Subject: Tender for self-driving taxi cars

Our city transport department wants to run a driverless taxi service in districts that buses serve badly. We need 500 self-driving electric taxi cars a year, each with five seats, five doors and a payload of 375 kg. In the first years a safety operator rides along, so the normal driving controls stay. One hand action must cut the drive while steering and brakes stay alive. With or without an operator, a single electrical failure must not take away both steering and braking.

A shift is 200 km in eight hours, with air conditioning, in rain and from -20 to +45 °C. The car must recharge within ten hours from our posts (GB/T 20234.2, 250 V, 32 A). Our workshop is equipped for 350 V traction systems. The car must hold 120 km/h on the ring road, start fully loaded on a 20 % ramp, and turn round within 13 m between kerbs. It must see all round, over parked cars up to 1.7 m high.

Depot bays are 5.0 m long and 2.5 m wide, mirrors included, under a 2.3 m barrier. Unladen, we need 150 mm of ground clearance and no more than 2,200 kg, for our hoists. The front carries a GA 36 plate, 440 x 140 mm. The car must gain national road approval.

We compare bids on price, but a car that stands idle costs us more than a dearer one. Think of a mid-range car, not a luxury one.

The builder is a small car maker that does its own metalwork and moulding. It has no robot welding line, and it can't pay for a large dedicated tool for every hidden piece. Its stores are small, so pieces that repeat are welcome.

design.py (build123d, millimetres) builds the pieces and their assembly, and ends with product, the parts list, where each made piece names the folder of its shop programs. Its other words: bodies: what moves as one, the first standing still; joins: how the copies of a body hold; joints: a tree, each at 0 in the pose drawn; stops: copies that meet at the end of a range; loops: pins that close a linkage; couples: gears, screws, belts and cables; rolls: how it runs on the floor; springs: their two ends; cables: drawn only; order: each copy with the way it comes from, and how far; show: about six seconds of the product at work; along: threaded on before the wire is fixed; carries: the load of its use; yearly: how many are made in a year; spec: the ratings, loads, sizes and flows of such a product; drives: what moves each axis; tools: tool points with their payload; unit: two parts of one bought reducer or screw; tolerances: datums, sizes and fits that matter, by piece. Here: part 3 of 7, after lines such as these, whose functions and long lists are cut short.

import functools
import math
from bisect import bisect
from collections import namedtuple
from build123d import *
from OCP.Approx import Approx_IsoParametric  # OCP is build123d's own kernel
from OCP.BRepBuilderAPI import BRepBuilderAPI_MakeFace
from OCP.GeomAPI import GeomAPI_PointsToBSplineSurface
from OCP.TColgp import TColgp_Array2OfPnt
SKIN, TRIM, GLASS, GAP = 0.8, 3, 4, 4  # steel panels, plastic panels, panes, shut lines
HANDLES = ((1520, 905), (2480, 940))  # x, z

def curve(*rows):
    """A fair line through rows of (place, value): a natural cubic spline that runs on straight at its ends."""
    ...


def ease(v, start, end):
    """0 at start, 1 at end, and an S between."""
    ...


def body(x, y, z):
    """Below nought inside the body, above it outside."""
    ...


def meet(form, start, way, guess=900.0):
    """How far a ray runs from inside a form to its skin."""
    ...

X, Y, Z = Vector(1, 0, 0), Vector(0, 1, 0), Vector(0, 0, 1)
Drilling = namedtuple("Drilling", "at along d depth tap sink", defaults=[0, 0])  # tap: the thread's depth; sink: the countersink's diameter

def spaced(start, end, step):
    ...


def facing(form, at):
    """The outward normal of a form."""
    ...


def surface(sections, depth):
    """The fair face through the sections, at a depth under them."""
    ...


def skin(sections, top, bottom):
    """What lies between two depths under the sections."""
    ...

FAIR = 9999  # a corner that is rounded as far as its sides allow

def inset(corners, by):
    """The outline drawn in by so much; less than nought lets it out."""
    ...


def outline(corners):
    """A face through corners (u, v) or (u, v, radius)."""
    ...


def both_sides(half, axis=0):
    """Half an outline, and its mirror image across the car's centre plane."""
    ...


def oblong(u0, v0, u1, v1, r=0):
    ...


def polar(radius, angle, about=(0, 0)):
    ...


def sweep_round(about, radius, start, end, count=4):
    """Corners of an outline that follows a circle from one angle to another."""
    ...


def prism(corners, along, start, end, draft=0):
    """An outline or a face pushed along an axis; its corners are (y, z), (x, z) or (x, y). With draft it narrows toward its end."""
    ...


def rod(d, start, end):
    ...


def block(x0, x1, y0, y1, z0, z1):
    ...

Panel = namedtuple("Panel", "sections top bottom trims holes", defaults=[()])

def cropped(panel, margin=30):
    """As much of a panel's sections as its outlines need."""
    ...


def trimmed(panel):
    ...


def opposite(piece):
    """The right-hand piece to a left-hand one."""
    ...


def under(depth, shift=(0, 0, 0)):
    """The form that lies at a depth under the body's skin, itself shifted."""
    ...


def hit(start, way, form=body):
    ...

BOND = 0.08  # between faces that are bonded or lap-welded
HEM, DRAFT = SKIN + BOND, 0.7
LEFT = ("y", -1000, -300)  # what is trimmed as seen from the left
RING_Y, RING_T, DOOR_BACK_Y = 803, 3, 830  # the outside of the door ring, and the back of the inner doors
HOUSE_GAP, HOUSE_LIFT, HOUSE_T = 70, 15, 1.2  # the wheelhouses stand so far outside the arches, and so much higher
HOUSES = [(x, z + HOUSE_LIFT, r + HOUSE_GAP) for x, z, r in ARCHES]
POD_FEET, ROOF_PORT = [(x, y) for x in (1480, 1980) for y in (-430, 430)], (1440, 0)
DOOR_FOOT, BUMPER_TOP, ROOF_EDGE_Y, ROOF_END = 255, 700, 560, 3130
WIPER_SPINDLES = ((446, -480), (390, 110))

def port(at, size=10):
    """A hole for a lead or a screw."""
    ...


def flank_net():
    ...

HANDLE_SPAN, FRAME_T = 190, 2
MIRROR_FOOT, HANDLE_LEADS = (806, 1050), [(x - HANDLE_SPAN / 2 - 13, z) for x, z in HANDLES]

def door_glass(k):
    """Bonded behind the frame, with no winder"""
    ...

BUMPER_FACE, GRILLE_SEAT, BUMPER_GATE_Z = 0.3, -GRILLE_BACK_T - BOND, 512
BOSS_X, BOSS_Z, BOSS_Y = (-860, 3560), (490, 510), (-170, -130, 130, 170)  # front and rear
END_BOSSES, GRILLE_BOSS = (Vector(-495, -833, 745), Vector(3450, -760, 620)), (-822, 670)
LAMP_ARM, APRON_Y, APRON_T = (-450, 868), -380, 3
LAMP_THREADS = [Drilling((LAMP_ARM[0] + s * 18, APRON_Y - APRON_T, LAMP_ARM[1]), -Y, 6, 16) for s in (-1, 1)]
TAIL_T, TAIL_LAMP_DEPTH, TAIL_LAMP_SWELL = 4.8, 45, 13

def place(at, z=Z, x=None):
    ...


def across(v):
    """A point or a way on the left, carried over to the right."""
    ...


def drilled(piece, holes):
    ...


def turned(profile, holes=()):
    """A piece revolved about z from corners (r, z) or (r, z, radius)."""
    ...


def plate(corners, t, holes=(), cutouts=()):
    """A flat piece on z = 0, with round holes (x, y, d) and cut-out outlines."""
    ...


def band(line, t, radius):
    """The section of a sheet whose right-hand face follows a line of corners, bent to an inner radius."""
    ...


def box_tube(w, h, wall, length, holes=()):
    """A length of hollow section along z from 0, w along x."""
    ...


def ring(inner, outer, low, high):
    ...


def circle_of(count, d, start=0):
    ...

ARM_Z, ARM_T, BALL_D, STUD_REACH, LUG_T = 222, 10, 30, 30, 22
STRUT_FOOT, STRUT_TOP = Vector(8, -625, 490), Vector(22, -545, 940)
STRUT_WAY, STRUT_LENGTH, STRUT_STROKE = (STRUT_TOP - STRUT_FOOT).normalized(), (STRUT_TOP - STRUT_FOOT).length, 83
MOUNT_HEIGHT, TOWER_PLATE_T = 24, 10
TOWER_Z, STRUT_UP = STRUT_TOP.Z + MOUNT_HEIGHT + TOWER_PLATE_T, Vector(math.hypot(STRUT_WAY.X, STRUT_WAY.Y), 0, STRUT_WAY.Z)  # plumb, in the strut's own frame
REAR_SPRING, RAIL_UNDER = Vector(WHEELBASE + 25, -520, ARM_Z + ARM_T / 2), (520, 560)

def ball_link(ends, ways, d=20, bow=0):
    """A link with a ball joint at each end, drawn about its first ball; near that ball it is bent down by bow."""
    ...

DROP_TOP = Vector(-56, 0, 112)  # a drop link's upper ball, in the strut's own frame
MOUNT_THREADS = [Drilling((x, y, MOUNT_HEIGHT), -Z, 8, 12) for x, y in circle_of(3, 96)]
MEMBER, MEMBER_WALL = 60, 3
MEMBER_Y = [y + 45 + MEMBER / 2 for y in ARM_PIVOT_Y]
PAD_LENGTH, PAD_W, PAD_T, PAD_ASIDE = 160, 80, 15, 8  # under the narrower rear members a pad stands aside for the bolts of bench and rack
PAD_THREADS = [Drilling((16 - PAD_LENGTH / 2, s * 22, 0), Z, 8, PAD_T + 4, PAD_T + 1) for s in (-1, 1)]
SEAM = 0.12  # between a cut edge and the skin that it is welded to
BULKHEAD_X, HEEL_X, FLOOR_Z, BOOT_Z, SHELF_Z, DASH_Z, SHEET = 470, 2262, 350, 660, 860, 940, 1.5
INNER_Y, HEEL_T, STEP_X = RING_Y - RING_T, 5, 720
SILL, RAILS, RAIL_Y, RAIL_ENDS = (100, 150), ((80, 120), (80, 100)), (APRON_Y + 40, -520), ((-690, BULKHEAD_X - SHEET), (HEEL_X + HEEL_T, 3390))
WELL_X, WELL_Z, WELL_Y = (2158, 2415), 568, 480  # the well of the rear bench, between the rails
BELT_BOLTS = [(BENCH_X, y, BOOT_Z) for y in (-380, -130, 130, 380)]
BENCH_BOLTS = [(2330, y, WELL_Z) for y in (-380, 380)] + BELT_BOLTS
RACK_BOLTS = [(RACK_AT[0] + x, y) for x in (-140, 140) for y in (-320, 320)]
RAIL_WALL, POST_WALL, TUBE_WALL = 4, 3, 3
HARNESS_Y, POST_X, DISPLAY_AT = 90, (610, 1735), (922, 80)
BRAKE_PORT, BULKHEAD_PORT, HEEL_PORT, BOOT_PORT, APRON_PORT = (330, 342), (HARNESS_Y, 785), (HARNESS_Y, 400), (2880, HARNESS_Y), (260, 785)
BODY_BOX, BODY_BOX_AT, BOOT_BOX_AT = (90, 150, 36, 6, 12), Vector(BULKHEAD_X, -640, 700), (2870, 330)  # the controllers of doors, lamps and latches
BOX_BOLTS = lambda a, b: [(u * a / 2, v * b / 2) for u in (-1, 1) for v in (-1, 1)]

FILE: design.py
BEAM_HALF, BEAM_X, BEAM_Z = (440, 560), (RAIL_ENDS[0][0] - 30, RAIL_ENDS[1][1] + 30), (580, 600)


def beam_holes(k):
    """For the radar's screws in the outer wall, and for their key in the inner one."""
    out = Y * (2 * k - 1)
    return [Drilling(way * 30 + Z * (BEAM_HALF[k] + s * 30), -way, d, RAIL_WALL) for way, d in ((out, 7), (-out, 12)) for s in (-1, 1)]


def make_front_crash_beam():
    return box_tube(120, 60, RAIL_WALL, 2 * BEAM_HALF[0], beam_holes(0))


def make_rear_crash_beam():
    return box_tube(120, 60, RAIL_WALL, 2 * BEAM_HALF[1], beam_holes(1))


def boss_bracket(x, z):
    """For two bosses at x and z. Its z runs forward from the crash beam, and its x from the beam's middle toward the bosses."""
    reach, drop = BEAM_X[0] - x - 30, abs(BEAM_Z[0] - z)
    return drilled(prism(band([(0, 0), (58, 0), (58, reach - 2), (drop + 14, reach - 2)], 2, 3), "y", -36, 36), [Drilling((drop, s * 20, reach), -Z, 5, 3) for s in (-1, 1)])


def make_bumper_bracket():
    return boss_bracket(BOSS_X[0], BOSS_Z[0])


def make_grille_bracket():
    return boss_bracket(*GRILLE_BOSS)


def bumper_stay(k):
    """A channel from the shell out to the boss in a bumper's end, which bears on z = 0; x runs inboard."""
    length = (APRON_Y - APRON_T, WALL_Y)[k] - END_BOSSES[k].Y
    return drilled(prism(band([(-22, 18), (-22, 0), (22, 0), (22, 18)], 2, 3), "x", -10, length), [Drilling((0, 0, 0), Z, 5, 2)])


def make_front_bumper_stay():
    return bumper_stay(0)


def make_rear_bumper_stay():
    return bumper_stay(1)


def make_rear_floor_member():
    return box_tube(RAILS[1][1], MEMBER, MEMBER_WALL, -2 * RAIL_Y[1] - RAILS[1][0])


BELT_HOLES = [Drilling((-MEMBER / 2, 0, WELL_Y + y), X, 11, MEMBER) for _, y, _ in BELT_BOLTS]


def make_bench_member():
    return box_tube(MEMBER, MEMBER, MEMBER_WALL, 2 * WELL_Y, BELT_HOLES)


def make_heel_board():
    return plate(both_sides([(-INNER_Y, FLOOR_Z - SILL[1]), (-INNER_Y, BOOT_Z), (-WELL_Y, BOOT_Z), (-WELL_Y, WELL_Z)]), HEEL_T, [(*HEEL_PORT, 50), *((s * BRAKE_PORT[0], BRAKE_PORT[1], 12) for s in (-1, 1))])


WALL_Y, WALL_T = RAIL_Y[1] - RAILS[1][0] / 2, 2


def make_boot_floor():
    """It runs out to the wheelhouses and all round to the bumper."""
    cx, cz, r = HOUSES[1]
    house = math.sqrt((r + HOUSE_T + BOND) ** 2 - (BOOT_Z - cz) ** 2)
    rays = lambda a: ((cx + house, WALL_Y, BOOT_Z), (cx + house, WALL_Y, BOOT_Z + SHEET), Vector(*polar(1, a)))
    edge = [(p.X, p.Y) for p in contour(spaced(-90, 44, 4), rays, BUMPER_FACE + TAIL_T + 1)]
    slot = [(-house, -2.5), (-house - 20, -2.5), (-house - 20, 0.5), (house + 20, 0.5), (house + 20, -2.5), (house, -2.5)]  # for the wheelhouse's wall
    half = [(WELL_X[1], -WELL_Y), (HEEL_X, -WELL_Y), (HEEL_X, -INNER_Y), (cx - house, -INNER_Y), *((cx + x, WALL_Y + y) for x, y in slot)]
    holes = [*((x, y, 11) for x, y, z in BENCH_BOLTS if z == BOOT_Z), *((x, y, 9) for x, y in RACK_BOLTS), *((TAIL_LATCH[0], s * 25, 7) for s in (-1, 1)), (*BOOT_PORT, 50), *((x, y, 7) for x, y in feet(BOOT_BOX_AT, BODY_BOX))]
    return flat(faired(both_sides([p for p in edge if p[1] < -20], 1), both_sides(half[::-1], 1)[::-1]), SHEET, holes)


def make_seat_pan():
    """The floor of the bench's well, folded down in front; the looms pass through its notch."""
    front, rear = WELL_X
    with BuildPart() as pan:
        add(prism(band([(front, FLOOR_Z + SHEET), (front, WELL_Z), (rear, WELL_Z)], SHEET, 3), "y", 0.1 - WELL_Y, WELL_Y - 0.1))
        add(prism(oblong(0, FLOOR_Z - 30, HARNESS_Y + 30, FLOOR_Z + 80, 20), "x", front - 5, front + 5), mode=Mode.SUBTRACT)
    return drilled(pan.part, [Drilling(at, Z, 11, SHEET) for at in BENCH_BOLTS[:2]])


TOWER = (-130, 180, -650)  # its ends, and its outer edge
TOWER_POST_X = (TOWER[0] + MEMBER / 2, TOWER[1] - MEMBER / 2)


def apron(holes=()):
    """The inner wall of the front wheel well, with the strut's tower folded over."""
    top = TOWER_Z + APRON_T
    wall = [(-495, 540), (BULKHEAD_X - SHEET, 540), (BULKHEAD_X - SHEET, SHELF_Z), (TOWER[1], SHELF_Z, 20), (TOWER[1], top + 1), (TOWER[0], top + 1), (TOWER[0], 840, 20), (-340, 840, 30), (-400, 895, 10), (-495, 895, 10)]
    with BuildPart() as piece:
        add(prism(band([(APRON_Y, 540), (APRON_Y, top), (TOWER[2], top)], APRON_T, 4), "x", -500, 500))
        add(prism(wall, "y", -700, -300), mode=Mode.INTERSECT)
    mounts = [Drilling((STRUT_TOP.X + h.at[0], STRUT_TOP.Y + h.at[1], top), -Z, 9, APRON_T) for h in MOUNT_THREADS]
    return drilled(piece.part, [*mounts, *(Drilling(h.at, Y, 7, APRON_T) for h in LAMP_THREADS), *holes])


def make_left_apron():
    return apron([Drilling((APRON_PORT[0], APRON_Y, APRON_PORT[1]), -Y, 24, APRON_T)])


def make_right_apron():
    return opposite(apron())


def make_tower_gusset():
    wall = APRON_Y - APRON_T
    return plate([(wall, 845), (wall, TOWER_Z - 8), (wall - 8, TOWER_Z), (TOWER[2] + 5, TOWER_Z), (TOWER[2] + 5, 870, 10), (-560, 845, 10)], 3)


def make_tower_plate():
    """It spans from gusset to gusset over the strut's mount."""
    holes = [(STRUT_TOP.X + h.at[0], STRUT_TOP.Y + h.at[1], 9) for h in MOUNT_THREADS]
    return plate(oblong(TOWER[0] + APRON_T, TOWER[2] + 5, TOWER[1] - APRON_T, APRON_Y - 8, 5), TOWER_PLATE_T, holes)


def make_tower_post():
    """Behind the apron, from the rail up, in line with a gusset."""
    return box_tube(MEMBER, MEMBER, MEMBER_WALL, TOWER_Z - CARRIER_Z - CARRIER_T - PAD_T)


HOUSE_ANGLES, HOUSE_INNER = ((-14, 176), (-3, 190)), (APRON_Y - APRON_T, WALL_Y - WALL_T)
HOUSE_SEAMS = ((-14, 106), (58, 78))  # where the edge meets steel


def house_edge(k):
    """Along a wheelhouse's outer edge: angle, and y."""
    cx, cz, r = HOUSES[k]
    low, high = HOUSE_SEAMS[k]
    out = []
    for a in spaced(*HOUSE_ANGLES[k], 2):
        form = under(SKIN + SEAM + 12 * (ease(a, high, high + 20) + ease(a, low, low - 10)))
        out.append((a, max(hit((x, -500, z), -Y, form).Y for x, z in (polar(r + t, a, (cx, cz)) for t in (0, HOUSE_T)))))
    return out


HOUSE_NOTCHES = ((72, 102, -680), (146, 200, -690))  # for the strut, and for the trailing link: angles, and y


def wheelhouse(k):
    """A rolled arch, drawn in place about its own centre, along the car's y axis."""
    (cx, cz, inner), edge = HOUSES[k], house_edge(k)
    sector = lambda r0, r1, a, b: Face(Wire([Edge.make_three_point_arc(*(polar(q, t, (cx, cz)) for t in (a, (a + b) / 2, b))) for q in (r0, r1)] + [Edge.make_line(polar(r0, t, (cx, cz)), polar(r1, t, (cx, cz))) for t in (a, b)]))
    rims = [Edge.make_spline([Vector(x, y, z) for a, y in edge for x, z in [polar(q, a, (cx, cz))]], parameters=list(range(len(edge)))) for q in (inner - 8, inner + 8)]
    low, high = HOUSE_ANGLES[k]
    with BuildPart() as house:
        add(prism(sector(inner, inner + HOUSE_T, low + 1, high - 1), "y", -1000, HOUSE_INNER[k]))
        add(Solid.extrude(Face.make_surface_from_curves(*rims), -Y * 300), mode=Mode.SUBTRACT)
        add(prism(sector(inner - 9, inner + 9, *HOUSE_NOTCHES[k][:2]), "y", HOUSE_NOTCHES[k][2], -300), mode=Mode.SUBTRACT)
    return house.part


@functools.cache
def make_left_front_wheelhouse():
    return wheelhouse(0)


def make_right_front_wheelhouse():
    return opposite(make_left_front_wheelhouse())


@functools.cache
def make_left_rear_wheelhouse():
    return wheelhouse(1)


def make_right_rear_wheelhouse():
    return opposite(make_left_rear_wheelhouse())


def make_wheelhouse_wall():
    cx, cz, r = HOUSES[1]
    return plate([(2340, 570), (3160, 570), *sweep_round((cx, cz), r + 8, 32, 148)], WALL_T)


def contour(stations, rays, depth):
    """Where a plate's edge must lie to meet the skin: rays(station) gives the starts on its two faces, and their way."""
    form, points = under(depth), []
    for s in stations:
        *starts, way = rays(s)
        points.append(min((hit(start, way, form) for start in starts), key=lambda at: at.dot(way)))
    return points


def faired(edge, rest):
    """A face between a fair edge and the corners that close it."""
    corners = [edge[-1], *rest, edge[0]]
    face = Face(Wire([Edge.make_spline([Vector(*p) for p in edge]), *(Edge.make_line(a, b) for a, b in zip(corners, corners[1:]))]))
    return face if face.normal_at().Z > 0 else -face


def flat(face, t, holes=()):
    with BuildPart() as part:
        extrude(face, t, dir=Z)
    return drilled(part.part, [Drilling((x, y, 0), Z, d, t) for x, y, d in holes])


RING_TOP, RING_LEAN, RING_END = 1000, 24.5, 3240
RING_PORTS, DOOR_PORTS, LATCH_PORT = ((688, 430), (1590, 400)), ((700, 730), (1852, 730)), (-12, 18)  # for the doors' leads
DOOR_MOUTHS = ([(745, 380, 90), (1500, 380, 90), (1547, RING_TOP, FAIR), (1740, 1462, 50), (1350, 1396, FAIR), (1030, 1262, FAIR), (745, 1095, 60)],  # the openings, in x and z
               [(1800, 380, 70), (2110, 380, 60), (2160, 525, FAIR), (2290, 590, FAIR), (2352, 692, FAIR), (2400, 790, FAIR), (2562, 885, 30), (2562, 1020, FAIR), (2510, 1185, 60), (2840, 1326, 14),
                (2450, 1406, FAIR), (1955, 1456, 50), (1862, RING_TOP, FAIR)])


def make_door_ring():
    """The inner side of the shell below the belt, in x and z."""
    cx, cz, r = HOUSES[1]
    with BuildPart() as ring_:
        add(plate([(BULKHEAD_X, 200), (BULKHEAD_X, RING_TOP), (RING_END, RING_TOP), (RING_END, BOOT_Z + SHEET), (cx, BOOT_Z + SHEET), (cx, 200)], RING_T, [(x, z, 24) for x, z in RING_PORTS], DOOR_MOUTHS))
        with Locations((cx, cz)):
            Cylinder(r + HOUSE_T + BOND, 4 * RING_T, mode=Mode.SUBTRACT)
    return ring_.part


def ring_y(z):
    """The y of the left window ring's back."""
    return (z - RING_TOP) * math.tan(math.radians(RING_LEAN)) - INNER_Y


WINDOW_RING = place((0, -INNER_Y, RING_TOP), (0, -math.cos(math.radians(RING_LEAN)), math.sin(math.radians(RING_LEAN))), X)


def make_window_ring():
    """The outer web of pillars and cant rail, leaning in from the belt; the top edge follows the roof."""
    rays = lambda x: (*((WINDOW_RING * Location((x, 0, t))).position for t in (0, RING_T)), WINDOW_RING.y_axis.direction)
    edge = [tuple((WINDOW_RING.inverse() * Location(at)).position)[:2] for at in contour(spaced(620, 3060, 30), rays, HEM + SKIN + SEAM)]
    mouths = [outline([(x, (z - RING_TOP) / math.cos(math.radians(RING_LEAN)), r) for x, z, r in mouth]) for mouth in DOOR_MOUTHS]
    return flat(faired(edge, [(3060, 340), (RING_END, 0), (620, 0)]).cut(*mouths).face(), RING_T)


HAT_T, HAT_DEPTH = 1.5, 24  # the pressings that close pillars, cant rails and bows to box sections
CANT_RAIL = ([(732, 172), (900, 280), (1200, 430), (1480, 512), (1770, 548), (2200, 543), (2600, 506), (2930, 452)], 40)  # its line on the window ring, and its half width
CENTRE_PILLAR, PILLAR_FOOT, PILLAR_LEAN = ([(0, 0), (543, 0)], 62), (1708, -9), 15.3


def hat(half):
    """A hat section, whose flanges bear on y = 0: first its underside, then its top."""
    side = [(-half, -HAT_T), (13 - half, -HAT_T), (26 - half, -HAT_T - HAT_DEPTH)]
    return band(both_sides(side), HAT_T, 4)


def swept(corners, frames):
    """A section, carried through a row of frames."""
    return Solid.make_loft([(frame * outline(corners)).outer_wire() for frame in frames])


def ring_frames(spine):
    """Along a line on the window ring's back."""
    line = Edge.make_spline([Vector(*p, -BOND) for p in spine])
    return [place(line @ (k / 16), line % (k / 16), Z.cross(line % (k / 16))) for k in range(17)]


def ring_hat(spine, half):
    """Its ends are trimmed square."""
    frames = ring_frames(spine)
    first, last = (Plane(frame * Location(Z * inward)) for frame, inward in ((frames[0], 30), (frames[-1], -30)))
    return swept(hat(half), frames).split(first, Keep.TOP).split(last, Keep.BOTTOM)


@functools.cache
def make_left_cant_rail():
    return ring_hat(*CANT_RAIL)


def make_right_cant_rail():
    return opposite(make_left_cant_rail())


def make_centre_pillar():
    return ring_hat(*CENTRE_PILLAR)


SCUTTLE_X, SCUTTLE_Z = STEP_X + 5, 1180


@functools.cache
def make_left_scuttle():
    """Half the wall that shuts the cabin off from the motor bay: it stands on the bulkhead, and is folded forward to the windscreen."""
    top = SCUTTLE_Z + SHEET
    edge = [(p.X, p.Y) for p in contour(spaced(20, ring_y(top) - 10, 30), lambda y: ((900, y, SCUTTLE_Z), (900, y, top), -X), SKIN + SEAM)]
    cabin = [(0, DASH_Z), (-INNER_Y, DASH_Z), (-INNER_Y, RING_TOP), (ring_y(top), SCUTTLE_Z - 6), (ring_y(top), top + 5), (0, top + 5)]
    with BuildPart() as half:
        add(prism(band([(400, SCUTTLE_Z), (SCUTTLE_X, SCUTTLE_Z), (SCUTTLE_X, DASH_Z)], SHEET, 3), "y", -INNER_Y, 0))
        add(prism(faired(edge, [(edge[-1][0], -900), (800, -900), (800, 20)]), "z", DASH_Z - 5, top + 5), mode=Mode.INTERSECT)
        add(prism(cabin, "x", 300, 800), mode=Mode.INTERSECT)
    return half.part


def make_right_scuttle():
    return opposite(make_left_scuttle())


BOW_T, BOW_HALF, BOW_X = 4, 48, (POD_FEET[0][0], POD_FEET[2][0], 2520, 2940)


def cross_rib(x, half, deep, depth, splay=0):
    """A plate across the car under the roof or the bonnet, drawn in y and z; its ends lean by splay."""
    edge = [(p.Y, p.Z) for p in contour(spaced(-half, half, 40), lambda y: ((x, y, 700), (x + BOW_T, y, 700), Z), depth)]
    end = half + deep * math.tan(math.radians(splay))
    return faired(edge, both_sides([(end, edge[-1][1] - deep), (half / 2, edge[len(edge) // 2][1] - deep - 12)]))


def bow_frames(k):
    """Across the roof's underside."""
    frames = []
    for y in spaced(-630, 630, 60):
        front, rear = (hit((BOW_X[k] + s * (BOW_HALF - 6), y, 1000), Z, under(HEM + SKIN + SEAM)) for s in (-1, 1))
        frames.append(place((front + rear) / 2, (rear - front).cross(facing(body, (front + rear) / 2)), rear - front))
    return frames


def bow_ports(k):
    return [Drilling((x, y, 1700), -Z, 24.2, 300) for x, y in POD_FEET if x == BOW_X[k]]


def roof_bow(k):
    """A hat section under the roof, whose ends lie on the window rings; the pod's feet pass through its crown."""
    ends = both_sides([(ring_y(z) + BOND, z) for z in (1400, 1700)])
    notch = [Drilling((*ROOF_PORT, 1700), -Z, 38, 300)] * (k == 0)  # for the pod's lead
    return drilled(swept(hat(BOW_HALF), bow_frames(k)) & prism(ends, "x", 1000, 3000), bow_ports(k) + notch)


def make_first_bow():
    return roof_bow(0)


def make_second_bow():
    return roof_bow(1)


def make_third_bow():
    return roof_bow(2)


def make_fourth_bow():
    """The plate that carries the tailgate's hinges."""
    depth, way = HEM + SKIN + SEAM, WINDOW_RING.y_axis.direction
    corner = min((hit((x, -INNER_Y, RING_TOP), way, under(depth)) for x in (BOW_X[3], BOW_X[3] + BOW_T)), key=lambda at: at.Z)
    return flat(cross_rib(BOW_X[3], -corner.Y - BOND, 45, depth, RING_LEAN), BOW_T)

DECK_Z, DECK_T, FOOT_LENGTH = 1622, 4, 100
FOOT_HOLES = [Drilling((0, 0, FOOT_LENGTH), -Z, 8, 28, 22)]


def make_pod_foot():
    return drilled(rod(24, (0, 0, 0), (0, 0, FOOT_LENGTH)), FOOT_HOLES)


SILL_TRIM = [(-RING_Y, 203), (-868, 203), (-884, 222), (-886, 250), (-883, 250), (-881, 223), (-866.6, 206), (-RING_Y - 3, 206), (-RING_Y - 3, 245), (-RING_Y, 245)]
SILL_TRIM_ENDS = (560, 2272)


def make_sill_trim():
    """An extruded profile, along x about its middle."""
    half = (SILL_TRIM_ENDS[1] - SILL_TRIM_ENDS[0]) / 2
    return prism([(y + RING_Y, z) for y, z in SILL_TRIM], "x", -half, half)


# ---------------------------------------------------------------- Anti-roll bar

ROLL_BAR_D, ROLL_BUSH, BUSH_W = 22, Vector(295, MEMBER_Y[0], 483), 40
DROP_LINK = (Vector(5, -550, 428), (place(STRUT_FOOT, STRUT_WAY, Z) * Location(DROP_TOP)).position)  # lower, upper
BAR_ARM = Vector(DROP_LINK[0].X - ROLL_BUSH.X, 0, DROP_LINK[0].Z - ROLL_BUSH.Z)  # from the bar's axis to its eye
CLAMP_T, CLAMP_TOP = 12, RAIL_UNDER[0] - PAD_T - ROLL_BUSH.Z
CLAMP_BOLTS = [(RAIL_ENDS[0][1] - PAD_LENGTH / 2 + hole.at[0] - ROLL_BUSH.X, hole.at[1]) for hole in PAD_THREADS]


def make_roll_bar():
    """z runs outboard from the middle of the car, and x toward the eye."""
    reach, eye, bush = BAR_ARM.length, -DROP_LINK[0].Y - STUD_REACH - ARM_T / 2, -ROLL_BUSH.Y
    line = FilletPolyline((0, 0, 0.05), (0, 0, 410), (0.45 * reach, 0, 420), (0.78 * reach, 0, eye), (reach - 25, 0, eye), radius=2 * ROLL_BAR_D).wire()
    with BuildPart() as bar:
        add(Solid.sweep(Face(Wire.make_circle(ROLL_BAR_D / 2, Plane(line @ 0))), line))
        add(Location((reach, 0, eye - ARM_T / 2)) * plate(oblong(-36, -17, 17, 17, 15), ARM_T, [(0, 0, 12.5)]))
        for s in (-1, 1):
            add(rod(ROLL_BAR_D + 10, Z * (bush + s * (BUSH_W / 2 + 0.1)), Z * (bush + s * (BUSH_W / 2 + 6))))
    return bar.part


def make_bar_clamp():
    """With its split rubber bush, about the bar's axis. Its foot is bolted under a rail's pad, ahead of the post."""
    r, heel, low = ROLL_BAR_D / 2 + 8, CLAMP_BOLTS[0][0] + 13, CLAMP_TOP - CLAMP_T
    with BuildPart() as clamp:
        add(prism([(-r, CLAMP_TOP), (-r, -r, r - 1), (r, -r, r - 1), (r, CLAMP_TOP)], "y", -BUSH_W / 2, BUSH_W / 2))
        add(prism(oblong(r - 2, -32, heel, 32, 4), "z", low, CLAMP_TOP))
    return drilled(clamp.part, [Drilling((0, -BUSH_W / 2, 0), Y, ROLL_BAR_D + 0.1, BUSH_W), *(Drilling((x, y, low), Z, 9, CLAMP_T) for x, y in CLAMP_BOLTS)])


def make_drop_link():
    """Its lower stud lies across it, in the bar's eye, and its upper one along it."""
    return ball_link((Vector(), Z * (DROP_LINK[1] - DROP_LINK[0]).length), (X, Z), 12)


# ---------------------------------------------------------------- Inside the doors, and all hinges

TRAY_T, LUG, PIN_REACH, DOOR_SWING = 1.2, 10, 47, 65
STOP_D, DOOR_STOP_R, STOP_R, FINGER_W = 10, 36, 22, 16
HINGE_Y, PIN_BORE = -868, 10.1
HINGES = ([Vector(603, HINGE_Y, z) for z in (480, 810)], [Vector(1705, HINGE_Y, 480), Vector(1750, HINGE_Y, 810)])
HINGE_WAYS = [(b - a).normalized() for a, b in HINGES]
CHECK_REACH, CHECK_BOLTS, CHECK_T, CHECK_BARREL = 32, [(s * 20, 54) for s in (-1, 1)], 6, (40, 36)  # a door check's lever, the bolts and the plate of its bracket, its barrel's diameter and length


def tray_corners(k):
    """The back of a door's inner, in x and z; its first three edges are folded out to the skin."""
    way = HINGE_WAYS[k]
    foot = HINGES[k][0] + Y.cross(way) * PIN_REACH
    front = lambda z: (foot.X + (z - foot.Z) * way.X / way.Z, z)
    return ([front(985), front(340), (1560, 340), (1660, 985)], [front(1000), front(340), (2200, 340), (2420, 770), (2620, 880), (2620, 1000)])[k]


LATCHES, CARDS = ((1560, 800), (2580, 930)), ((1130, 720), (2110, 835))
CARD_SIZES = ((720, 500, 40), (480, 330, 40))


def door_inner(k):
    corners, radius, short = tray_corners(k), 2, (10, 30)[k]
    back = inset(corners, radius + TRAY_T)
    with BuildPart() as tray:
        add(prism(back, "y", -DOOR_BACK_Y - TRAY_T, -DOOR_BACK_Y))
        for a, b in zip(corners[:3], corners[1:4]):
            a, b = Vector(a[0], -DOOR_BACK_Y, a[1]), Vector(b[0], -DOOR_BACK_Y, b[1])
            along = (b - a).normalized()
            inward, length = along.cross(Y), (b - a).length
            edge = contour(spaced(short, length - short, 24), lambda s: (a + along * s, a + along * s + inward * TRAY_T, -Y), SKIN + SEAM)
            flange = Solid.extrude(Plane(a, x_dir=inward, z_dir=inward.cross(-Y)) * outline(band([(0, 120), (0, 0), (radius + TRAY_T + 3, 0)], TRAY_T, radius)), along * length)
            shape = faired([((p - a).dot(along), a.Y - p.Y) for p in edge], [(length - short, -1), (short, -1)])
            face = Plane(a - inward * 5, x_dir=along, z_dir=along.cross(-Y)) * shape
            add(flange & Solid.extrude(face, inward * 20))
    x, z = LATCHES[k]
    holes = [(x - 25, z, 7), (x, z, 7), (x + LATCH_PORT[0], z + LATCH_PORT[1], 18), (*DOOR_PORTS[k], 24)]
    return drilled(tray.part, [Drilling((x, -DOOR_BACK_Y, z), -Y, d, TRAY_T) for x, z, d in holes])


@functools.cache
def make_left_front_door_inner():
    return door_inner(0)


def make_right_front_door_inner():
    return opposite(make_left_front_door_inner())


@functools.cache
def make_left_rear_door_inner():
    return door_inner(1)


def make_right_rear_door_inner():
    return opposite(make_left_rear_door_inner())


SEAL_BAND, SEAL_SQUEEZE, SEAL_LEAD = (4, 18), 0.5, (1798, -(RING_Y + DOOR_BACK_Y) / 2, 480)  # from the opening's edge; where the rear door's lead passes


def door_seal(k):
    """A hollow sponge ring round a door's opening. The door's inner presses on it below the belt, and its frame and glass above."""
    inner, outer = (inset(DOOR_MOUTHS[k], -by) for by in SEAL_BAND)
    belt, face = tray_corners(k)[0][1], SEAL_SQUEEZE + DOOR_BACK_Y
    lift = RING_T / math.cos(math.radians(RING_LEAN))
    section = [(-RING_Y, 300), (-RING_Y, RING_TOP + 0.7), (ring_y(1550) - lift, 1550), (-950, 1550), (-950, belt), (-face, belt), (-face, 300)]
    frame = surface(cropped(Panel(flank_net(), 0, 0, [(outer, *LEFT), (oblong(0, belt - 30, 3000, 1550), *LEFT)])), lambda x, y, z: SKIN - SEAL_SQUEEZE + FRAME_T * ease(z, 1000, 1100))
    (x, z), pane = LATCHES[k], door_glass(k)
    with BuildPart() as seal:
        add(prism(outline(outer).cut(outline(inner)).face(), *LEFT) & prism(section, "x", 600, 3000))
        add(Solid.extrude(frame, -Y * 400), mode=Mode.SUBTRACT, clean=False)
        add(trimmed(pane._replace(top=-5, bottom=pane.bottom - SEAL_SQUEEZE)), mode=Mode.SUBTRACT, clean=False)
        add(block(x - 60, x + 80, -RING_Y - STRIKER_T, -900, z - 30, z + 30), mode=Mode.SUBTRACT, clean=False)
    return drilled(seal.part, [Drilling(Vector(SEAL_LEAD) - X * 20, X, 6, 40)] * k)


@functools.cache
def make_left_front_door_seal():
    return door_seal(0)


def make_right_front_door_seal():
    return opposite(make_left_front_door_seal())


@functools.cache
def make_left_rear_door_seal():
    return door_seal(1)


def make_right_rear_door_seal():
    return opposite(make_left_rear_door_seal())


DOOR_BEAMS, DOOR_BEAM_D, DOOR_BEAM_RISE = (870, 460), 32, 190  # their lengths, and how far they lie over the lower hinge
DOOR_POST, DOOR_POST_DROP = (30, 50, 490), 122  # and how far its foot lies under the lower hinge


def door_beam(k):
    return ring(DOOR_BEAM_D - 2 * TUBE_WALL, DOOR_BEAM_D, 0, DOOR_BEAMS[k])


def make_front_door_beam():
    return door_beam(0)


def make_rear_door_beam():
    return door_beam(1)


def make_door_post():
    """Behind the inner's front flange, from its foot to the upper hinge."""
    width, depth, length = DOOR_POST
    return box_tube(width, depth, POST_WALL, length)


DOOR_LEAF_HOLES = [(0, 0, PIN_BORE), (CHECK_REACH, 0, 9)]


def make_door_leaf():
    """About the pin: x rearward, y inboard. Its finger meets the stop pin when the door is open."""
    finger = 90 + DOOR_SWING + math.degrees(math.asin((FINGER_W + STOP_D) / 2 / DOOR_STOP_R))
    tip = [(*polar(FINGER_W / 2, finger + s * 90, polar(r, finger)), 4) for s, r in ((-1, 16), (-1, DOOR_STOP_R + 8), (1, DOOR_STOP_R + 8), (1, 16))]
    return plate([(PIN_REACH, -13), (PIN_REACH, 22), (24, 13), (-6, 13, 4), *tip, (-8, -13, 4)], LUG, DOOR_LEAF_HOLES)


PIN_THREAD = Drilling((0, 0, 0), Z, 8, LUG + 4, LUG + 1)


def stop_holes(angle, radius=STOP_R):
    return [PIN_THREAD, Drilling((*polar(radius, angle), 0), Z, STOP_D, LUG + 1)]


LEAF_FOOT = -HINGE_Y - RING_Y
POST_LEAF = [(-14, -13, 12), (14, -13, 12), (22, 42, 20), (52, LEAF_FOOT - 10, 6), (52, LEAF_FOOT), (-44, LEAF_FOOT), (-44, LEAF_FOOT - 10, 6), (-18, 42, 20)]  # its foot spans the hinge post
POST_LEAF_HOLES = [*stop_holes(90, DOOR_STOP_R), *(PIN_THREAD._replace(at=(x, y, 0)) for x, y in CHECK_BOLTS)]
CHECK_THREAD = Drilling((CHECK_REACH, 0, 0.1), -Z, 8, 18)


def make_post_leaf():
    return drilled(plate(POST_LEAF, LUG), POST_LEAF_HOLES)


def check_spindle(play=0):
    top = -LUG - CHECK_T
    return turned([(0, top), (8 + play, top), (8 + play, top - 20 + play), (14 + play, top - 20 + play), (14 + play, top - 30 - play), (0, top - 30 - play)])


def make_check_bracket():
    """The fixed part of a door check. It is bolted under an upper post leaf, and its notched spindle hangs in line with the hinge's pin."""
    with BuildPart() as bracket:
        add(Location(-Z * (LUG + CHECK_T)) * plate(both_sides([(14, -14, 12), (16, 30, 20), (29, 45, 8), (29, 61, 4)]), CHECK_T, [(x, y, 9) for x, y in CHECK_BOLTS]))
        add(check_spindle())
    return bracket.part


def make_check_barrel():
    """Its moving part, whose sprung rollers drop into the spindle's notches. The lever is bolted to the door leaf."""
    (d, length), top = CHECK_BARREL, -LUG - CHECK_T - 0.1
    with BuildPart() as barrel:
        add(rod(d, Z * top, Z * (top - length)))
        add(prism(oblong(0, -11, CHECK_REACH + 11, 11, 10), "z", top - 10, top))
        add(rod(18, (CHECK_REACH, 0, top), CHECK_THREAD.at))
        add(check_spindle(0.05), mode=Mode.SUBTRACT)
    return drilled(barrel.part, [CHECK_THREAD])


def shoulder_screw(length):
    """The shoulder seats on z = 0."""
    with BuildPart() as pin:
        add(turned([(0, -9), (4, -9), (4, 0), (4.99, 0), (4.99, length), (8, length), (8, length + 7), (0, length + 7)]))
        with BuildSketch(Plane.XY.offset(length + 7)):
            RegularPolygon(2.5, 6, major_radius=False)
        extrude(amount=-4, mode=Mode.SUBTRACT)
    return pin.part


def make_hinge_pin():
    return shoulder_screw(LUG + 0.6)


def make_prop_pin():
    return shoulder_screw(PROP_W + 0.2)


def leaves(k, level):
    """The places of a door's leaves, left then right, with their undersides at a level along the pin."""
    way = HINGE_WAYS[k]
    return [place(at + way * level, way) for at in HINGES[k]] + [place(across(at + way * (level + LUG)), -way) for at in HINGES[k]]


DOOR_PINS = [place(flip(at), HINGE_WAYS[k]) for k in (0, 1) for flip in (Vector, across) for at in HINGES[k]]
DOOR_STOPS = [place(flip(at + Y * DOOR_STOP_R - HINGE_WAYS[k] * LUG), HINGE_WAYS[k]) for k in (0, 1) for flip in (Vector, across) for at in HINGES[k]]
CHECK_BARRELS = DOOR_PINS[1::2]
CHECK_BRACKETS = [at * Location((0, 0, 0), (0, 0, 180 * (k % 2))) for k, at in enumerate(CHECK_BARRELS)]
STRIKER_T, STRIKER_X = 6, 48
LATCH_T = DOOR_BACK_Y - RING_Y - STRIKER_T
LATCH_THREADS = [Drilling((dx, 0, 0), Z, 6, 12) for dx in (-25, 0)]


def make_door_latch():
    """With the mouth that takes the striker's eye, and the pull that frees it by hand from the cabin."""
    with BuildPart() as latch:
        add(prism(oblong(-40, -30, 70, 30, 8), "z", 0, LATCH_T))
        add(prism(oblong(-39, -12, -31, 12, 3), "z", LATCH_T, LATCH_T + 24))
        add(block(STRIKER_X - 19, STRIKER_X + 19, -6, 6, 2, LATCH_T), mode=Mode.SUBTRACT)
    return drilled(latch.part, LATCH_THREADS)


def make_striker():
    return plate(oblong(25, -25, 70, 25, 8), STRIKER_T)


def make_striker_eye():
    """What a latch's claw hooks into."""
    return plate([(-16, 0), (16, 0), (12, 17, 6), (-12, 17, 6)], STRIKER_T, [(0, 8.5, 8)])


def on_flank(x, z, depth=0):
    """A point at a depth under the left flank, and the way that points out of it."""
    at = hit((x, -500, z), -Y)
    out = facing(body, at)
    return at - out * depth, out


def fitted(piece, box):
    """A bought fitting, with its feet cut to lie on the door."""
    return piece.cut(skin(cropped(Panel(flank_net(), 0, 0, [(box, *LEFT)])), -BOND, 60))


def handle_threads(k):
    return [Drilling(*on_flank(HANDLES[k][0] + s * HANDLE_SPAN / 2, HANDLES[k][1]), 5, 12) for s in (-1, 1)]


def handle(k):
    x, z = HANDLES[k]
    y = hit((x + HANDLE_SPAN / 2, -500, z), -Y).Y
    y0, y1 = (hit((x + s * HANDLE_SPAN / 2, -500, z - 12), -Y).Y for s in (-1, 1))
    bridge = [(x - 124, y0 + 8), (x - 100, y0 - 14, 40), (x, y - 44, 300), (x + 100, y1 - 16, 30), (x + 120, y1 + 8), (x + 78, y1 + 8), (x + 70, y1 - 8, 8), (x, y - 24, 250), (x - 70, y0 - 8, 8), (x - 78, y0 + 8)]
    bar = prism(bridge, "z", z - 30, z + 30) & prism([(x - 126, z - 8, 7), (x, z - 20, 900), (x + 122, z - 12, 11), (x + 122, z + 12, 11), (x, z + 20, 900), (x - 126, z + 8, 7)], *LEFT)
    return drilled(fitted(bar, oblong(x - 130, z - 30, x + 130, z + 30)), handle_threads(k))


@functools.cache
def make_left_front_handle():
    return handle(0)


def make_right_front_handle():
    return opposite(make_left_front_handle())


@functools.cache
def make_left_rear_handle():
    return handle(1)


def make_right_rear_handle():
    return opposite(make_left_rear_handle())


BACKING_T = 2.5


def backing(corners, threads, lead, depth=HEM):
    """It lies behind a door's skin, and spreads a fitting's load."""
    plate_ = trimmed(Panel(flank_net(), depth, depth + BACKING_T, [(corners, *LEFT)], [(port(lead, 9), *LEFT)]))
    return drilled(plate_, [Drilling(hole.at, -hole.along, hole.d + 1, 8) for hole in threads])


def handle_backing(k):
    x, z = HANDLES[k]
    return backing(oblong(x - 122, z - 20, x + 115, z + 20, 8), handle_threads(k), HANDLE_LEADS[k])


@functools.cache
def make_left_front_handle_backing():
    return handle_backing(0)


def make_right_front_handle_backing():
    return opposite(make_left_front_handle_backing())


@functools.cache
def make_left_rear_handle_backing():
    return handle_backing(1)


def make_right_rear_handle_backing():
    return opposite(make_left_rear_handle_backing())


MIRROR_PIVOT, MIRROR_FOLD = Vector(794, -908, 1082), 62
MIRROR = place((776, -862, 1146), (0.42, -0.91, 0), Z)  # z runs out along the head, x up, y forward
MIRROR_ROWS = [(0, -8, 20, 14), (16, -2, 48, 36), (70, 5, 67, 58), (160, 7, 65, 64), (250, 3, 49, 50), (292, 0, 20, 18)]  # along, rise, half height, half depth
MIRROR_CAP, MIRROR_BACK = [(100, -10), (100, 310), (-4, 310), (-4, 100), (-36, 125), (-36, -10)], -24  # the cap's outline, up and along


def stop_slot(radius, start, end, d, low, high):
    """The arc in which a stop pin runs, about z."""
    ends = [polar(radius, angle) for angle in (start, end)]
    with BuildPart() as slot:
        with BuildSketch(Plane.XY.offset(low)):
            SlotArc(Edge.make_three_point_arc(ends[0], polar(radius, (start + end) / 2), ends[1]), d + 0.1)
        extrude(amount=high - low)
    return slot.part


def mirror_head():
    sections = [Wire([Edge.make_ellipse(h, d, Plane((rise, 0, s)))]) for s, rise, h, d in MIRROR_ROWS]
    return Solid.make_loft(sections) & block(-100, 100, MIRROR_BACK, 100, -1, 305)


def mirror_threads():
    return [Drilling(*on_flank(MIRROR_FOOT[0] + s * 22, MIRROR_FOOT[1]), 6, 12) for s in (-1, 1)]


@functools.cache
def make_left_mirror_backing():
    x, z = MIRROR_FOOT
    return backing(oblong(x - 52, z - 14, x + 70, z + 26, 8), mirror_threads(), MIRROR_FOOT, HEM + FRAME_T + BOND)


def make_right_mirror_backing():
    return opposite(make_left_mirror_backing())


@functools.cache
def make_left_mirror_cap():
    with BuildPart() as cap:
        add(MIRROR * (mirror_head() & prism(MIRROR_CAP, "y", -100, 100)))
    return cap.part


def make_right_mirror_cap():
    return opposite(make_left_mirror_cap())


@functools.cache
def make_left_mirror_base():
    """A short stub on the door's shoulder, with the head's spindle and its stop pin."""
    x, z = MIRROR_FOOT
    stub = Solid.make_loft([Wire([Edge.make_ellipse(a, b, Plane(at, x_dir=X, z_dir=-Y))]) for at, a, b in (((x, -836, z + 2), 56, 24), ((x - 5, -884, z + 6), 45, 21), ((x - 10, -920, z + 12), 30, 15))])
    with BuildPart() as base:
        add(fitted(stub, oblong(x - 70, z - 40, x + 70, z + 60)))
        add(Location(MIRROR_PIVOT) * turned([(0, -36), (31, -34, 18), (33, 0), (8, 0), (8, 20), (12, 20), (12, 25), (0, 25)]))
        add(rod(6, MIRROR_PIVOT + X * 21, MIRROR_PIVOT + X * 21 + Z * 6))
    return drilled(base.part, mirror_threads())


@functools.cache
def make_left_mirror_housing():
    with BuildPart() as housing:
        add(MIRROR * mirror_head().cut(prism(MIRROR_CAP, "y", -100, 100)))
        add(Location(MIRROR_PIVOT) * turned([(0, 0.1), (32, 0.1), (27, 27.8), (0, 27.8)]))
        add(Location(MIRROR_PIVOT) * turned([(0, 0), (8.05, 0), (8.05, 19.9), (12.1, 19.9), (12.1, 25.2), (0, 25.2)]), mode=Mode.SUBTRACT)
        add(Location(MIRROR_PIVOT) * stop_slot(21, -MIRROR_FOLD, 0, 6, 0, 7), mode=Mode.SUBTRACT)
    return housing.part


def make_right_mirror_housing():
    return opposite(make_left_mirror_housing())


def make_right_mirror_base():
    return opposite(make_left_mirror_base())


def make_left_mirror_glass():
    with BuildPart() as glass:
        add(MIRROR * prism([(-40, 56, 20), (60, 56, 30), (48, 240, 30), (-28, 240, 30)], "y", MIRROR_BACK - 2, MIRROR_BACK))
    return glass.part


def make_right_mirror_glass():
    return opposite(make_left_mirror_glass())


# A lid's hinge: where its pin stands, its swing, and the y of its arm, or the z of the flap's
BONNET_PIN, BONNET_SWING, BONNET_ARM_Y = (640, 1090), 50, -560
TAIL_PIN, TAIL_SWING, TAIL_ARM_Y = (3000, 1440), 75, -400
FLAP_PIN, FLAP_SWING, FLAP_Z = (140, -880), 80, 900
NECK, ARM_PLATE = 22, 6


def swan_neck(pin, radius, start, end):
    """A curved neck about a pin, from one angle to another, and the spoke from its end to the pin."""
    arc = lambda r: Edge.make_three_point_arc(*(polar(r, a, pin) for a in (start, (start + end) / 2, end)))
    neck = Face(Wire([arc(radius), arc(radius + NECK), *(Edge.make_line(polar(radius, a, pin), polar(radius + NECK, a, pin)) for a in (start, end))]))
    spoke = outline([(*polar(NECK / 2, end + s * 90, polar(r, end, pin)), 10) for s, r in ((-1, -12), (-1, radius + NECK), (1, radius + NECK), (1, -12))])
    return [neck if neck.normal_at().Z > 0 else -neck, spoke]


def hinge_arm(faces, pin, t=ARM_PLATE):
    with BuildPart() as arm_:
        with BuildSketch():
            for face in faces:
                add(face)
            with Locations(pin):
                Circle(PIN_BORE / 2, mode=Mode.SUBTRACT)
        extrude(amount=t)
    return arm_.part


def open_stop(spoke, swing):
    """The angle of the stop pin that a spoke meets after its swing."""
    return spoke + swing + math.copysign(math.degrees(math.asin((NECK + STOP_D) / 2 / STOP_R)), swing)


BONNET_SPOKE, TAIL_SPOKE, FLAP_SPOKE = 240, -95, 90
BONNET_RIB_X = -520
PROPS = {"bonnet": ((90, 995), (375, 1082)), "tailgate": ((3035, 919), polar(160, TAIL_SPOKE, TAIL_PIN))}  # a gas spring's ends on the shell and on the arm, in x and z
PROP_W, PROP_OUT, PROP_STROKE = 20, 485, 200  # size 8/18


def prop_thread(at):
    return Drilling((*at, 0), Z, 8, ARM_PLATE + 2, ARM_PLATE + 1)


def prop_length(name):
    return math.dist(*PROPS[name])


def prop_eye(body_):
    """The pin runs along z, and the spring along x."""
    return drilled(body_.fuse(rod(20, (0, 0, 0), (0, 0, PROP_W))), [Drilling((0, 0, 0), Z, PIN_BORE, PROP_W)])


def along_prop(d, start, end):
    return rod(d, (start, 0, PROP_W / 2), (end, 0, PROP_W / 2))


PROP_ROD = PROP_STROKE + 33  # from its eye to its piston


def make_prop_tube():
    gland = PROP_OUT - PROP_ROD
    return prop_eye(along_prop(18, 16, gland + 10).fuse(along_prop(9, 0, 17)).cut(along_prop(15.1, gland - PROP_STROKE - 12, gland), along_prop(8.1, gland, gland + 10)))


def make_prop_rod():
    return prop_eye(along_prop(8, -PROP_ROD, 0).fuse(along_prop(15, -PROP_ROD - 12, -PROP_ROD)))


def make_bonnet_prop_lug():
    """About its pin, standing on the strut tower."""
    foot = TOWER_Z + APRON_T - PROPS["bonnet"][0][1]
    return drilled(plate([(-20, foot), (20, foot), (12, 13, 10), (-12, 13, 10)], ARM_PLATE), [prop_thread((0, 0))])


def make_tailgate_prop_lug():
    """About its pin, standing on the boot's floor over a cross member."""
    foot = BOOT_Z + SHEET - PROPS["tailgate"][0][1]
    return drilled(plate([(-40, foot), (40, foot), (13, 13, 10), (-13, 13, 10)], ARM_PLATE), [prop_thread((0, 0))])


def make_bonnet_arm():
    y = BONNET_ARM_Y
    edge = [(p.X, p.Z) for p in contour(spaced(BONNET_RIB_X + BOW_T, 420, 36), lambda x: ((x, y, 700), (x, y - ARM_PLATE, 700), Z), SKIN + SEAM)]
    rib = faired(edge, [(420, 1062), (150, 1046), (BONNET_RIB_X + BOW_T, edge[0][1] - 30)])
    return drilled(hinge_arm([rib, *swan_neck(BONNET_PIN, 222, 183, BONNET_SPOKE)], BONNET_PIN), [prop_thread(PROPS["bonnet"][1])])


def bonnet_rib_face():
    return cross_rib(BONNET_RIB_X, -BONNET_ARM_Y + 40, 34, SKIN + SEAM)


def make_bonnet_rib():
    return flat(bonnet_rib_face(), BOW_T)


BONNET_STOP, TAIL_STOP, FLAP_STOP = open_stop(BONNET_SPOKE, -BONNET_SWING), open_stop(TAIL_SPOKE, TAIL_SWING), open_stop(FLAP_SPOKE, -FLAP_SWING)


def make_bonnet_bracket():
    """About the pin, standing on the plenum's shelf and against its step."""
    foot, step_ = SHELF_Z - BONNET_PIN[1], STEP_X - BONNET_PIN[0]
    return drilled(plate([(-70, foot), (step_ - 6, foot), (step_, foot + 6), (step_, foot + 74), (16, 34, 14), (-34, 34, 14)], LUG), stop_holes(BONNET_STOP))


def make_tailgate_arm():
    """It runs on behind the glass, down to the upper shelf."""
    y, foot = TAIL_ARM_Y, SHELVES[1] + SHELF_T
    over = contour(spaced(ROOF_END + 12, 3440, 20), lambda x: ((x, y, 900), (x, y - ARM_PLATE, 900), Z), SKIN + SEAM)
    back = contour(spaced(1160, foot, 24), lambda z: ((3000, y, z), (3000, y - ARM_PLATE, z), X), SKIN + SEAM)
    pad = faired([(p.X, p.Z) for p in over + back], [(back[-1].X - 42, foot), (3310, 1280), (ROOF_END + 12, 1385)])
    return drilled(hinge_arm([pad, *swan_neck(TAIL_PIN, 150, -14, TAIL_SPOKE)], TAIL_PIN), [prop_thread(PROPS["tailgate"][1])])


def make_tailgate_bracket():
    """About the pin, behind the last roof bow."""
    bow = BOW_X[3] + BOW_T - TAIL_PIN[0]
    return drilled(plate([(bow, 12), (-20, -16, 10), (34, -16, 12), (34, 26, 10), (bow, 48)], LUG), stop_holes(TAIL_STOP))


SHELVES, SHELF_T, TAIL_LATCH = (735, 1085), 2, (3362, 0)


def tailgate_shelf(k):
    """A stiffener across the tailgate, in plan."""
    z = SHELVES[k]
    edge = [(p.X, p.Y) for p in contour(spaced(-620, 620, 40), lambda y: ((3000, y, z), (3000, y, z + SHELF_T), X), SKIN + SEAM)]
    inner = (TAIL_LATCH[0] - 22, edge[0][0] - 10)[k]
    return flat(faired(edge, [(edge[0][0] - 20, 620), (inner, 300), (inner, -300), (edge[0][0] - 20, -620)]), SHELF_T)


def make_lower_tailgate_shelf():
    return tailgate_shelf(0)


def make_upper_tailgate_shelf():
    return tailgate_shelf(1)


def make_tailgate_spine():
    """It stands between the shelves, over the latch's eye."""
    low, high = SHELVES[0] + SHELF_T, SHELVES[1]
    edge = [(p.X, p.Z) for p in contour(spaced(low, high, 24), lambda z: ((3000, SHELF_T / 2, z), (3000, -SHELF_T / 2, z), X), SKIN + SEAM)]
    return flat(faired(edge, [(edge[-1][0] - 60, high), (TAIL_LATCH[0] - 20, low + 40), (TAIL_LATCH[0] - 20, low)]), SHELF_T)


LID_LATCH_THREADS = [Drilling((0, s * 25, 0), Z, 6, 14) for s in (-1, 1)]


def lid_latch(height, mouth):
    """The lid's eye comes into its mouth, which is so long in x and y."""
    with BuildPart() as latch:
        add(prism(oblong(-14, -40, 14, 40, 6), "z", 0, height))
        with Locations((0, 0, height)):
            Box(*mouth, 42, mode=Mode.SUBTRACT)
    return drilled(latch.part, LID_LATCH_THREADS)


def make_tailgate_latch():
    return lid_latch(SHELVES[0] - BOOT_Z - SHEET, (30, 12))


CARRIER_Z, CARRIER_T, CARRIER_PORT = RAIL_UNDER[0] + RAILS[0][1], 3, (290, HARNESS_Y)


def bonnet_rib_z():
    return bonnet_rib_face().vertices().sort_by_distance((0, 900, 0))[0].Y


def make_bonnet_latch():
    """On its stay."""
    return lid_latch(bonnet_rib_z() - CARRIER_Z - CARRIER_T, (16, 38))


FLAP_RIB_X = 440


def make_flap_arm():
    edge = [(p.X, p.Y) for p in contour(spaced(226, FLAP_RIB_X, 20), lambda x: ((x, -600, FLAP_Z), (x, -600, FLAP_Z + LUG), -Y), TRIM + BOND)]
    return hinge_arm([faired(edge, [(FLAP_RIB_X, -892), (226, -888)]), *swan_neck(FLAP_PIN, 88, -9, FLAP_SPOKE)], FLAP_PIN, t=LUG)


def make_flap_rib():
    """Across the arm's end, drawn in y and z."""
    edge = [(p.Y, p.Z) for p in contour(spaced(820, 950, 16), lambda z: ((FLAP_RIB_X, -600, z), (FLAP_RIB_X + LUG, -600, z), -Y), TRIM + BOND)]
    return flat(faired(edge, [(edge[-1][0] + 10, 950), (-888, FLAP_Z + LUG), (-888, FLAP_Z), (edge[0][0] + 10, 820)]), LUG)


INLET = Vector(385, -800, FLAP_Z)
INLET_THREADS = [Drilling((INLET.X - FLAP_PIN[0] + s * 50, -745 - FLAP_PIN[1], 0), Z, 6, LUG + 4, LUG + 1) for s in (-1, 1)]
FLAP_BRACKET = [(-16, -23, 12), (34, -23, 8), (60, 110, 30), (315, 110, 10), (315, 160, 10), (100, 190, 30), (100, 300, 10), (TOWER[1] - FLAP_PIN[0], 300), (TOWER[1] - FLAP_PIN[0], 220), (-32, 140, 30), (-32, 40, 30)]
CATCH_W = 16
FLAP_CATCH = Location((0, 0, 0), (0, 0, FLAP_SPOKE)) * Location((80, (NECK + CATCH_W) / 2, 0))  # beside the arm's spoke
CATCH_THREADS = [Drilling((s * 10, 0, 0), Z, 6, 9) for s in (-1, 1)]
FLAP_HOLES = [*stop_holes(FLAP_STOP), *INLET_THREADS, *(Drilling((FLAP_CATCH * Location(hole.at)).position, Z, 6.6, LUG + 1) for hole in CATCH_THREADS)]


def make_flap_bracket():
    return drilled(plate(FLAP_BRACKET, LUG), FLAP_HOLES)


def make_flap_catch():
    return drilled(prism(oblong(-18, -CATCH_W / 2, 18, CATCH_W / 2, 2), "z", 0, 14), CATCH_THREADS)


def make_charge_inlet():
    """GB/T 20234.2 socket, about the foot that stands on the bracket."""
    with BuildPart() as inlet:
        add(block(-62, 62, 32, 70, 0, 6))
        add(block(-38, 38, 10, 70, 0, 40))
        add(rod(76, (0, 26, 0), (0, -50, 0)))
        add(rod(56, (0, -20, 0), (0, -50, 0)), mode=Mode.SUBTRACT)
        for x, z in [(0, 0), *circle_of(6, 34)]:
            add(rod(11, (x, -20, z), (x, -46, z)))
    return drilled(inlet.part, [Drilling((s * 50, 55, 0), Z, 7, 6) for s in (-1, 1)])


# ---------------------------------------------------------------- Wipers: 0 is the driver's, 1 the passenger's

WIPER_LEANS, WIPER_PARKS, WIPER_SWEEPS = ((34, 196), (34, 176)), (-75, -77), (82, 84)  # the spindle's lean and its bearing; the parked arm's angle from uphill; the sweep
WIPER_BLADES, WIPER_LIFT = ((220, 720), (190, 580)), 1
WIPER_HUB, WIPER_FOOT, WIPER_FLANGE, WIPER_PLATE = (6, 16), -130, 6, 5
WIPER_THREADS = [Drilling((x, y, WIPER_FOOT), -Z, 6, WIPER_PLATE + 4, WIPER_PLATE + 1) for x, y in BOX_BOLTS(76, 64)]
WIPERS = [place(hit((x, y, 900), Z), (*polar(math.tan(math.radians(lean)), bearing), 1), Z) for (x, y), (lean, bearing) in zip(WIPER_SPINDLES, WIPER_LEANS)]  # x points up the glass
WIPER_ARMS = [frame * Location((0, 0, 0), (0, 0, -park)) for frame, park in zip(WIPERS, WIPER_PARKS)]


def wiper_angle(k):
    """An angle under the motor, whose leg stands on the plenum's shelf."""
    back, top = 62, WIPER_FOOT - WIPER_PLATE
    leg = ((WIPERS[k] * Location((back, 0, 0))).position.Z - SHELF_Z) / WIPERS[k].z_axis.direction.Z
    return prism(band([(-50, top), (back, top), (back, -leg)], WIPER_PLATE, 8), "y", -45, 45)


def make_driver_wiper_bracket():
    return drilled(wiper_angle(0), WIPER_THREADS)


def make_passenger_wiper_bracket():
    return drilled(wiper_angle(1), WIPER_THREADS)


def spindle(play=0):
    return [(0, -66 - play), (10 + play, -66 - play), (10 + play, -60 + play), (8 + play, -60 + play), (8 + play, WIPER_HUB[0])]


def make_wiper_motor():
    """A reversing motor on its worm gear, with the spindle's bearing tube."""
    with BuildPart() as motor:
        add(Location(Z * WIPER_FOOT) * plate(oblong(-48, -42, 48, 42, 10), WIPER_FLANGE, [(*hole.at[:2], 6.6) for hole in WIPER_THREADS]))
        add(turned([(0, WIPER_FOOT + 1), (32, WIPER_FOOT + 1), (32, -72, 6), (14, -66), (12, 2), (0, 2)]))
        add(rod(46, (0, 0, -98), (0, 125, -98)))
        add(turned([*spindle(0.05), (0, WIPER_HUB[0])]), mode=Mode.SUBTRACT)
    return motor.part


def make_wiper_spindle():
    low, high = WIPER_HUB
    return turned([*spindle(), (6, low), (6, high - 1), (4, high - 1), (4, high + 12), (0, high + 12)])


def wiper(k):
    """Arm and flat blade, along x; the blade lies on the glass where it parks."""
    frame, (heel, tip), (low, high) = WIPER_ARMS[k], WIPER_BLADES[k], WIPER_HUB
    glass = lambda r: meet(under(-GLASS - 0.5 - WIPER_LIFT), tuple((frame * Location((r, 0, -200))).position), tuple(frame.z_axis.direction), 180) - 200
    middle = (heel + tip) / 2
    with BuildPart() as arm_:
        add(ring(12, 30, low, high))
        add(prism([(9, low + 2), (middle + 15, glass(middle) + 10), (middle + 15, glass(middle) + 18, 6), (120, high - 4, 200), (9, high - 1)], "y", -6, 6))
        add(prism(faired([(r, glass(r)) for r in spaced(heel, tip, 50)], [(tip, glass(tip) + 9), (middle, glass(middle) + 14), (heel, glass(heel) + 9)]), "y", -2, 2))
    return arm_.part


def make_driver_wiper():
    return wiper(0)


def make_passenger_wiper():
    return wiper(1)


# ---------------------------------------------------------------- Covers formed over a tool

RIM_GAP = 1.2  # under a trimmed rim


def shell_room(corners, height, slope, edge, wall=0, below=0):
    """A drafted block on z = 0 whose top falls by slope along x, with a rounded edge; with wall, the room inside it."""
    lean = math.tan(math.radians(5))
    with BuildPart() as room:
        extrude(Plane.XY.offset(-below) * outline(inset(corners, wall - below * lean)), height + below + 2, dir=Z, taper=5)
        split(bisect_by=Plane((0, 0, height - wall), z_dir=(math.sin(math.radians(slope)), 0, math.cos(math.radians(slope)))), keep=Keep.BOTTOM)
        fillet(room.faces().filter_by(GeomType.PLANE).sort_by(Axis.Z)[-1].edges(), edge - wall)
    return room.part


def formed(shape, holes=()):
    with BuildPart() as cover:
        add(shell_room(*shape))
        add(shell_room(*shape, TRIM, 5), mode=Mode.SUBTRACT)
        split(bisect_by=Plane.XY.offset(RIM_GAP), keep=Keep.TOP)
    return drilled(cover.part, holes)


def top_holes(shape, spots, d=7):
    return [Drilling((x, y, shape[1]), -Z, d, TRIM + 1) for x, y in spots]


def spacer(d, length):
    return drilled(rod(d, (0, 0, 0), (0, 0, length)), spacer_holes(length))


def spacer_holes(length):
    return [Drilling((0, 0, length), -Z, 6, 22, 16)]


# ---------------------------------------------------------------- Roof pod

POD_PLAN = both_sides([(1268, -376, 45), (1386, -630, 45), (2005, -590, 4000), (2905, -522, 45)], 1)
POD_Z, POD_DRAFT, POD_T, POD_EDGE_R = 1590, 6, 4.8, 12  # the plan holds at POD_Z
POD_EDGE = curve((1200, 1680), (1330, 1689), (1440, 1682), (1580, 1663), (1800, 1656), (2150, 1646), (2450, 1624), (2950, 1590))  # x, z of the top at the sides
POD_FOOT = curve((1150, 1596), (1400, 1574), (1540, 1588), (1790, 1608), (2130, 1603), (2410, 1582), (2770, 1551), (3000, 1544))  # x, z of the rim
LIDAR_X, LIDAR_Z, CONE_R, CONE_RISE, CONE_TOP, CONE_MOUTH = 1762, 1897, 600, 296, 1908, 122
ANTENNAS, PLINTH = [(2455, s * 400) for s in (-1, 1)], (184, 2.5)
CAMERA_Y, CAMERA_Z = (-170, 0, 170), 1645  # behind the front window
PORT_LEVEL, PORT_MOUTH, PORT_LENS, PORT_DEPTH, PORT_T = 1634, (220, 62), (80, 54), 26, 2.5  # the mouth's size; the lens's place and size
REAR_CAMERA_Z = 1572


def pod_top(x, y, z):
    """The cover's top: a brow over the cameras, wings that sink along the roof, and the cone that grows out of both."""
    camber = (1 - (y / 575) ** 2) * (24 - 12 * ease(x, 2200, 2900))
    return z - POD_EDGE(x) - camber - CONE_RISE * max(1 - math.hypot(x - LIDAR_X, y, 20) / CONE_R, 0) ** 2.2


def on_pod(x, y):
    """A place on the top, with z pointing out of it."""
    at = Vector(x, y, -pod_top(x, y, 0))
    return place(at, facing(pod_top, at))


@functools.cache
def pod_net():
    return [[(at, -facing(pod_top, at)) for y in spaced(-672, 672, 32) for at in [Vector(x, y, -pod_top(x, y, 0))]] for x in spaced(1218, 2946, 32)]


def pod_wall(k, z, share=0.5):
    """A place on a wall of the cover, between corner k and the next, with z pointing out of it and y up."""
    a, b = (Vector(*POD_PLAN[i % len(POD_PLAN)][:2]) for i in (k, k + 1))
    out, lean = (b - a).normalized().cross(Z), math.tan(math.radians(POD_DRAFT))
    return place(a + (b - a) * share + Z * z - out * ((z - POD_Z) * lean), out + Z * lean, b - a)


PORT = pod_wall(0, PORT_LEVEL, 0.48)
CAMERA_WINDOW, WINDOW_T = pod_wall(7, POD_Z - 8), 3
WINDOW_SCREWS = [(s * x, y) for x, y in ((322, 14), (300, 92), (85, 14), (85, 92)) for s in (-1, 1)]
COVER_SCREWS = [pod_wall(1, 1609, 0.2), pod_wall(2, 1570, 0.78)]  # on the left
COVER_SLOT, WINDOW_SLOT = (23, 7), (7, 5)  # length and width


def cone_at(at, low, high, r_low, r_high):
    return at * Solid.make_cone(r_low, r_high, high - low, Plane.XY.offset(low))
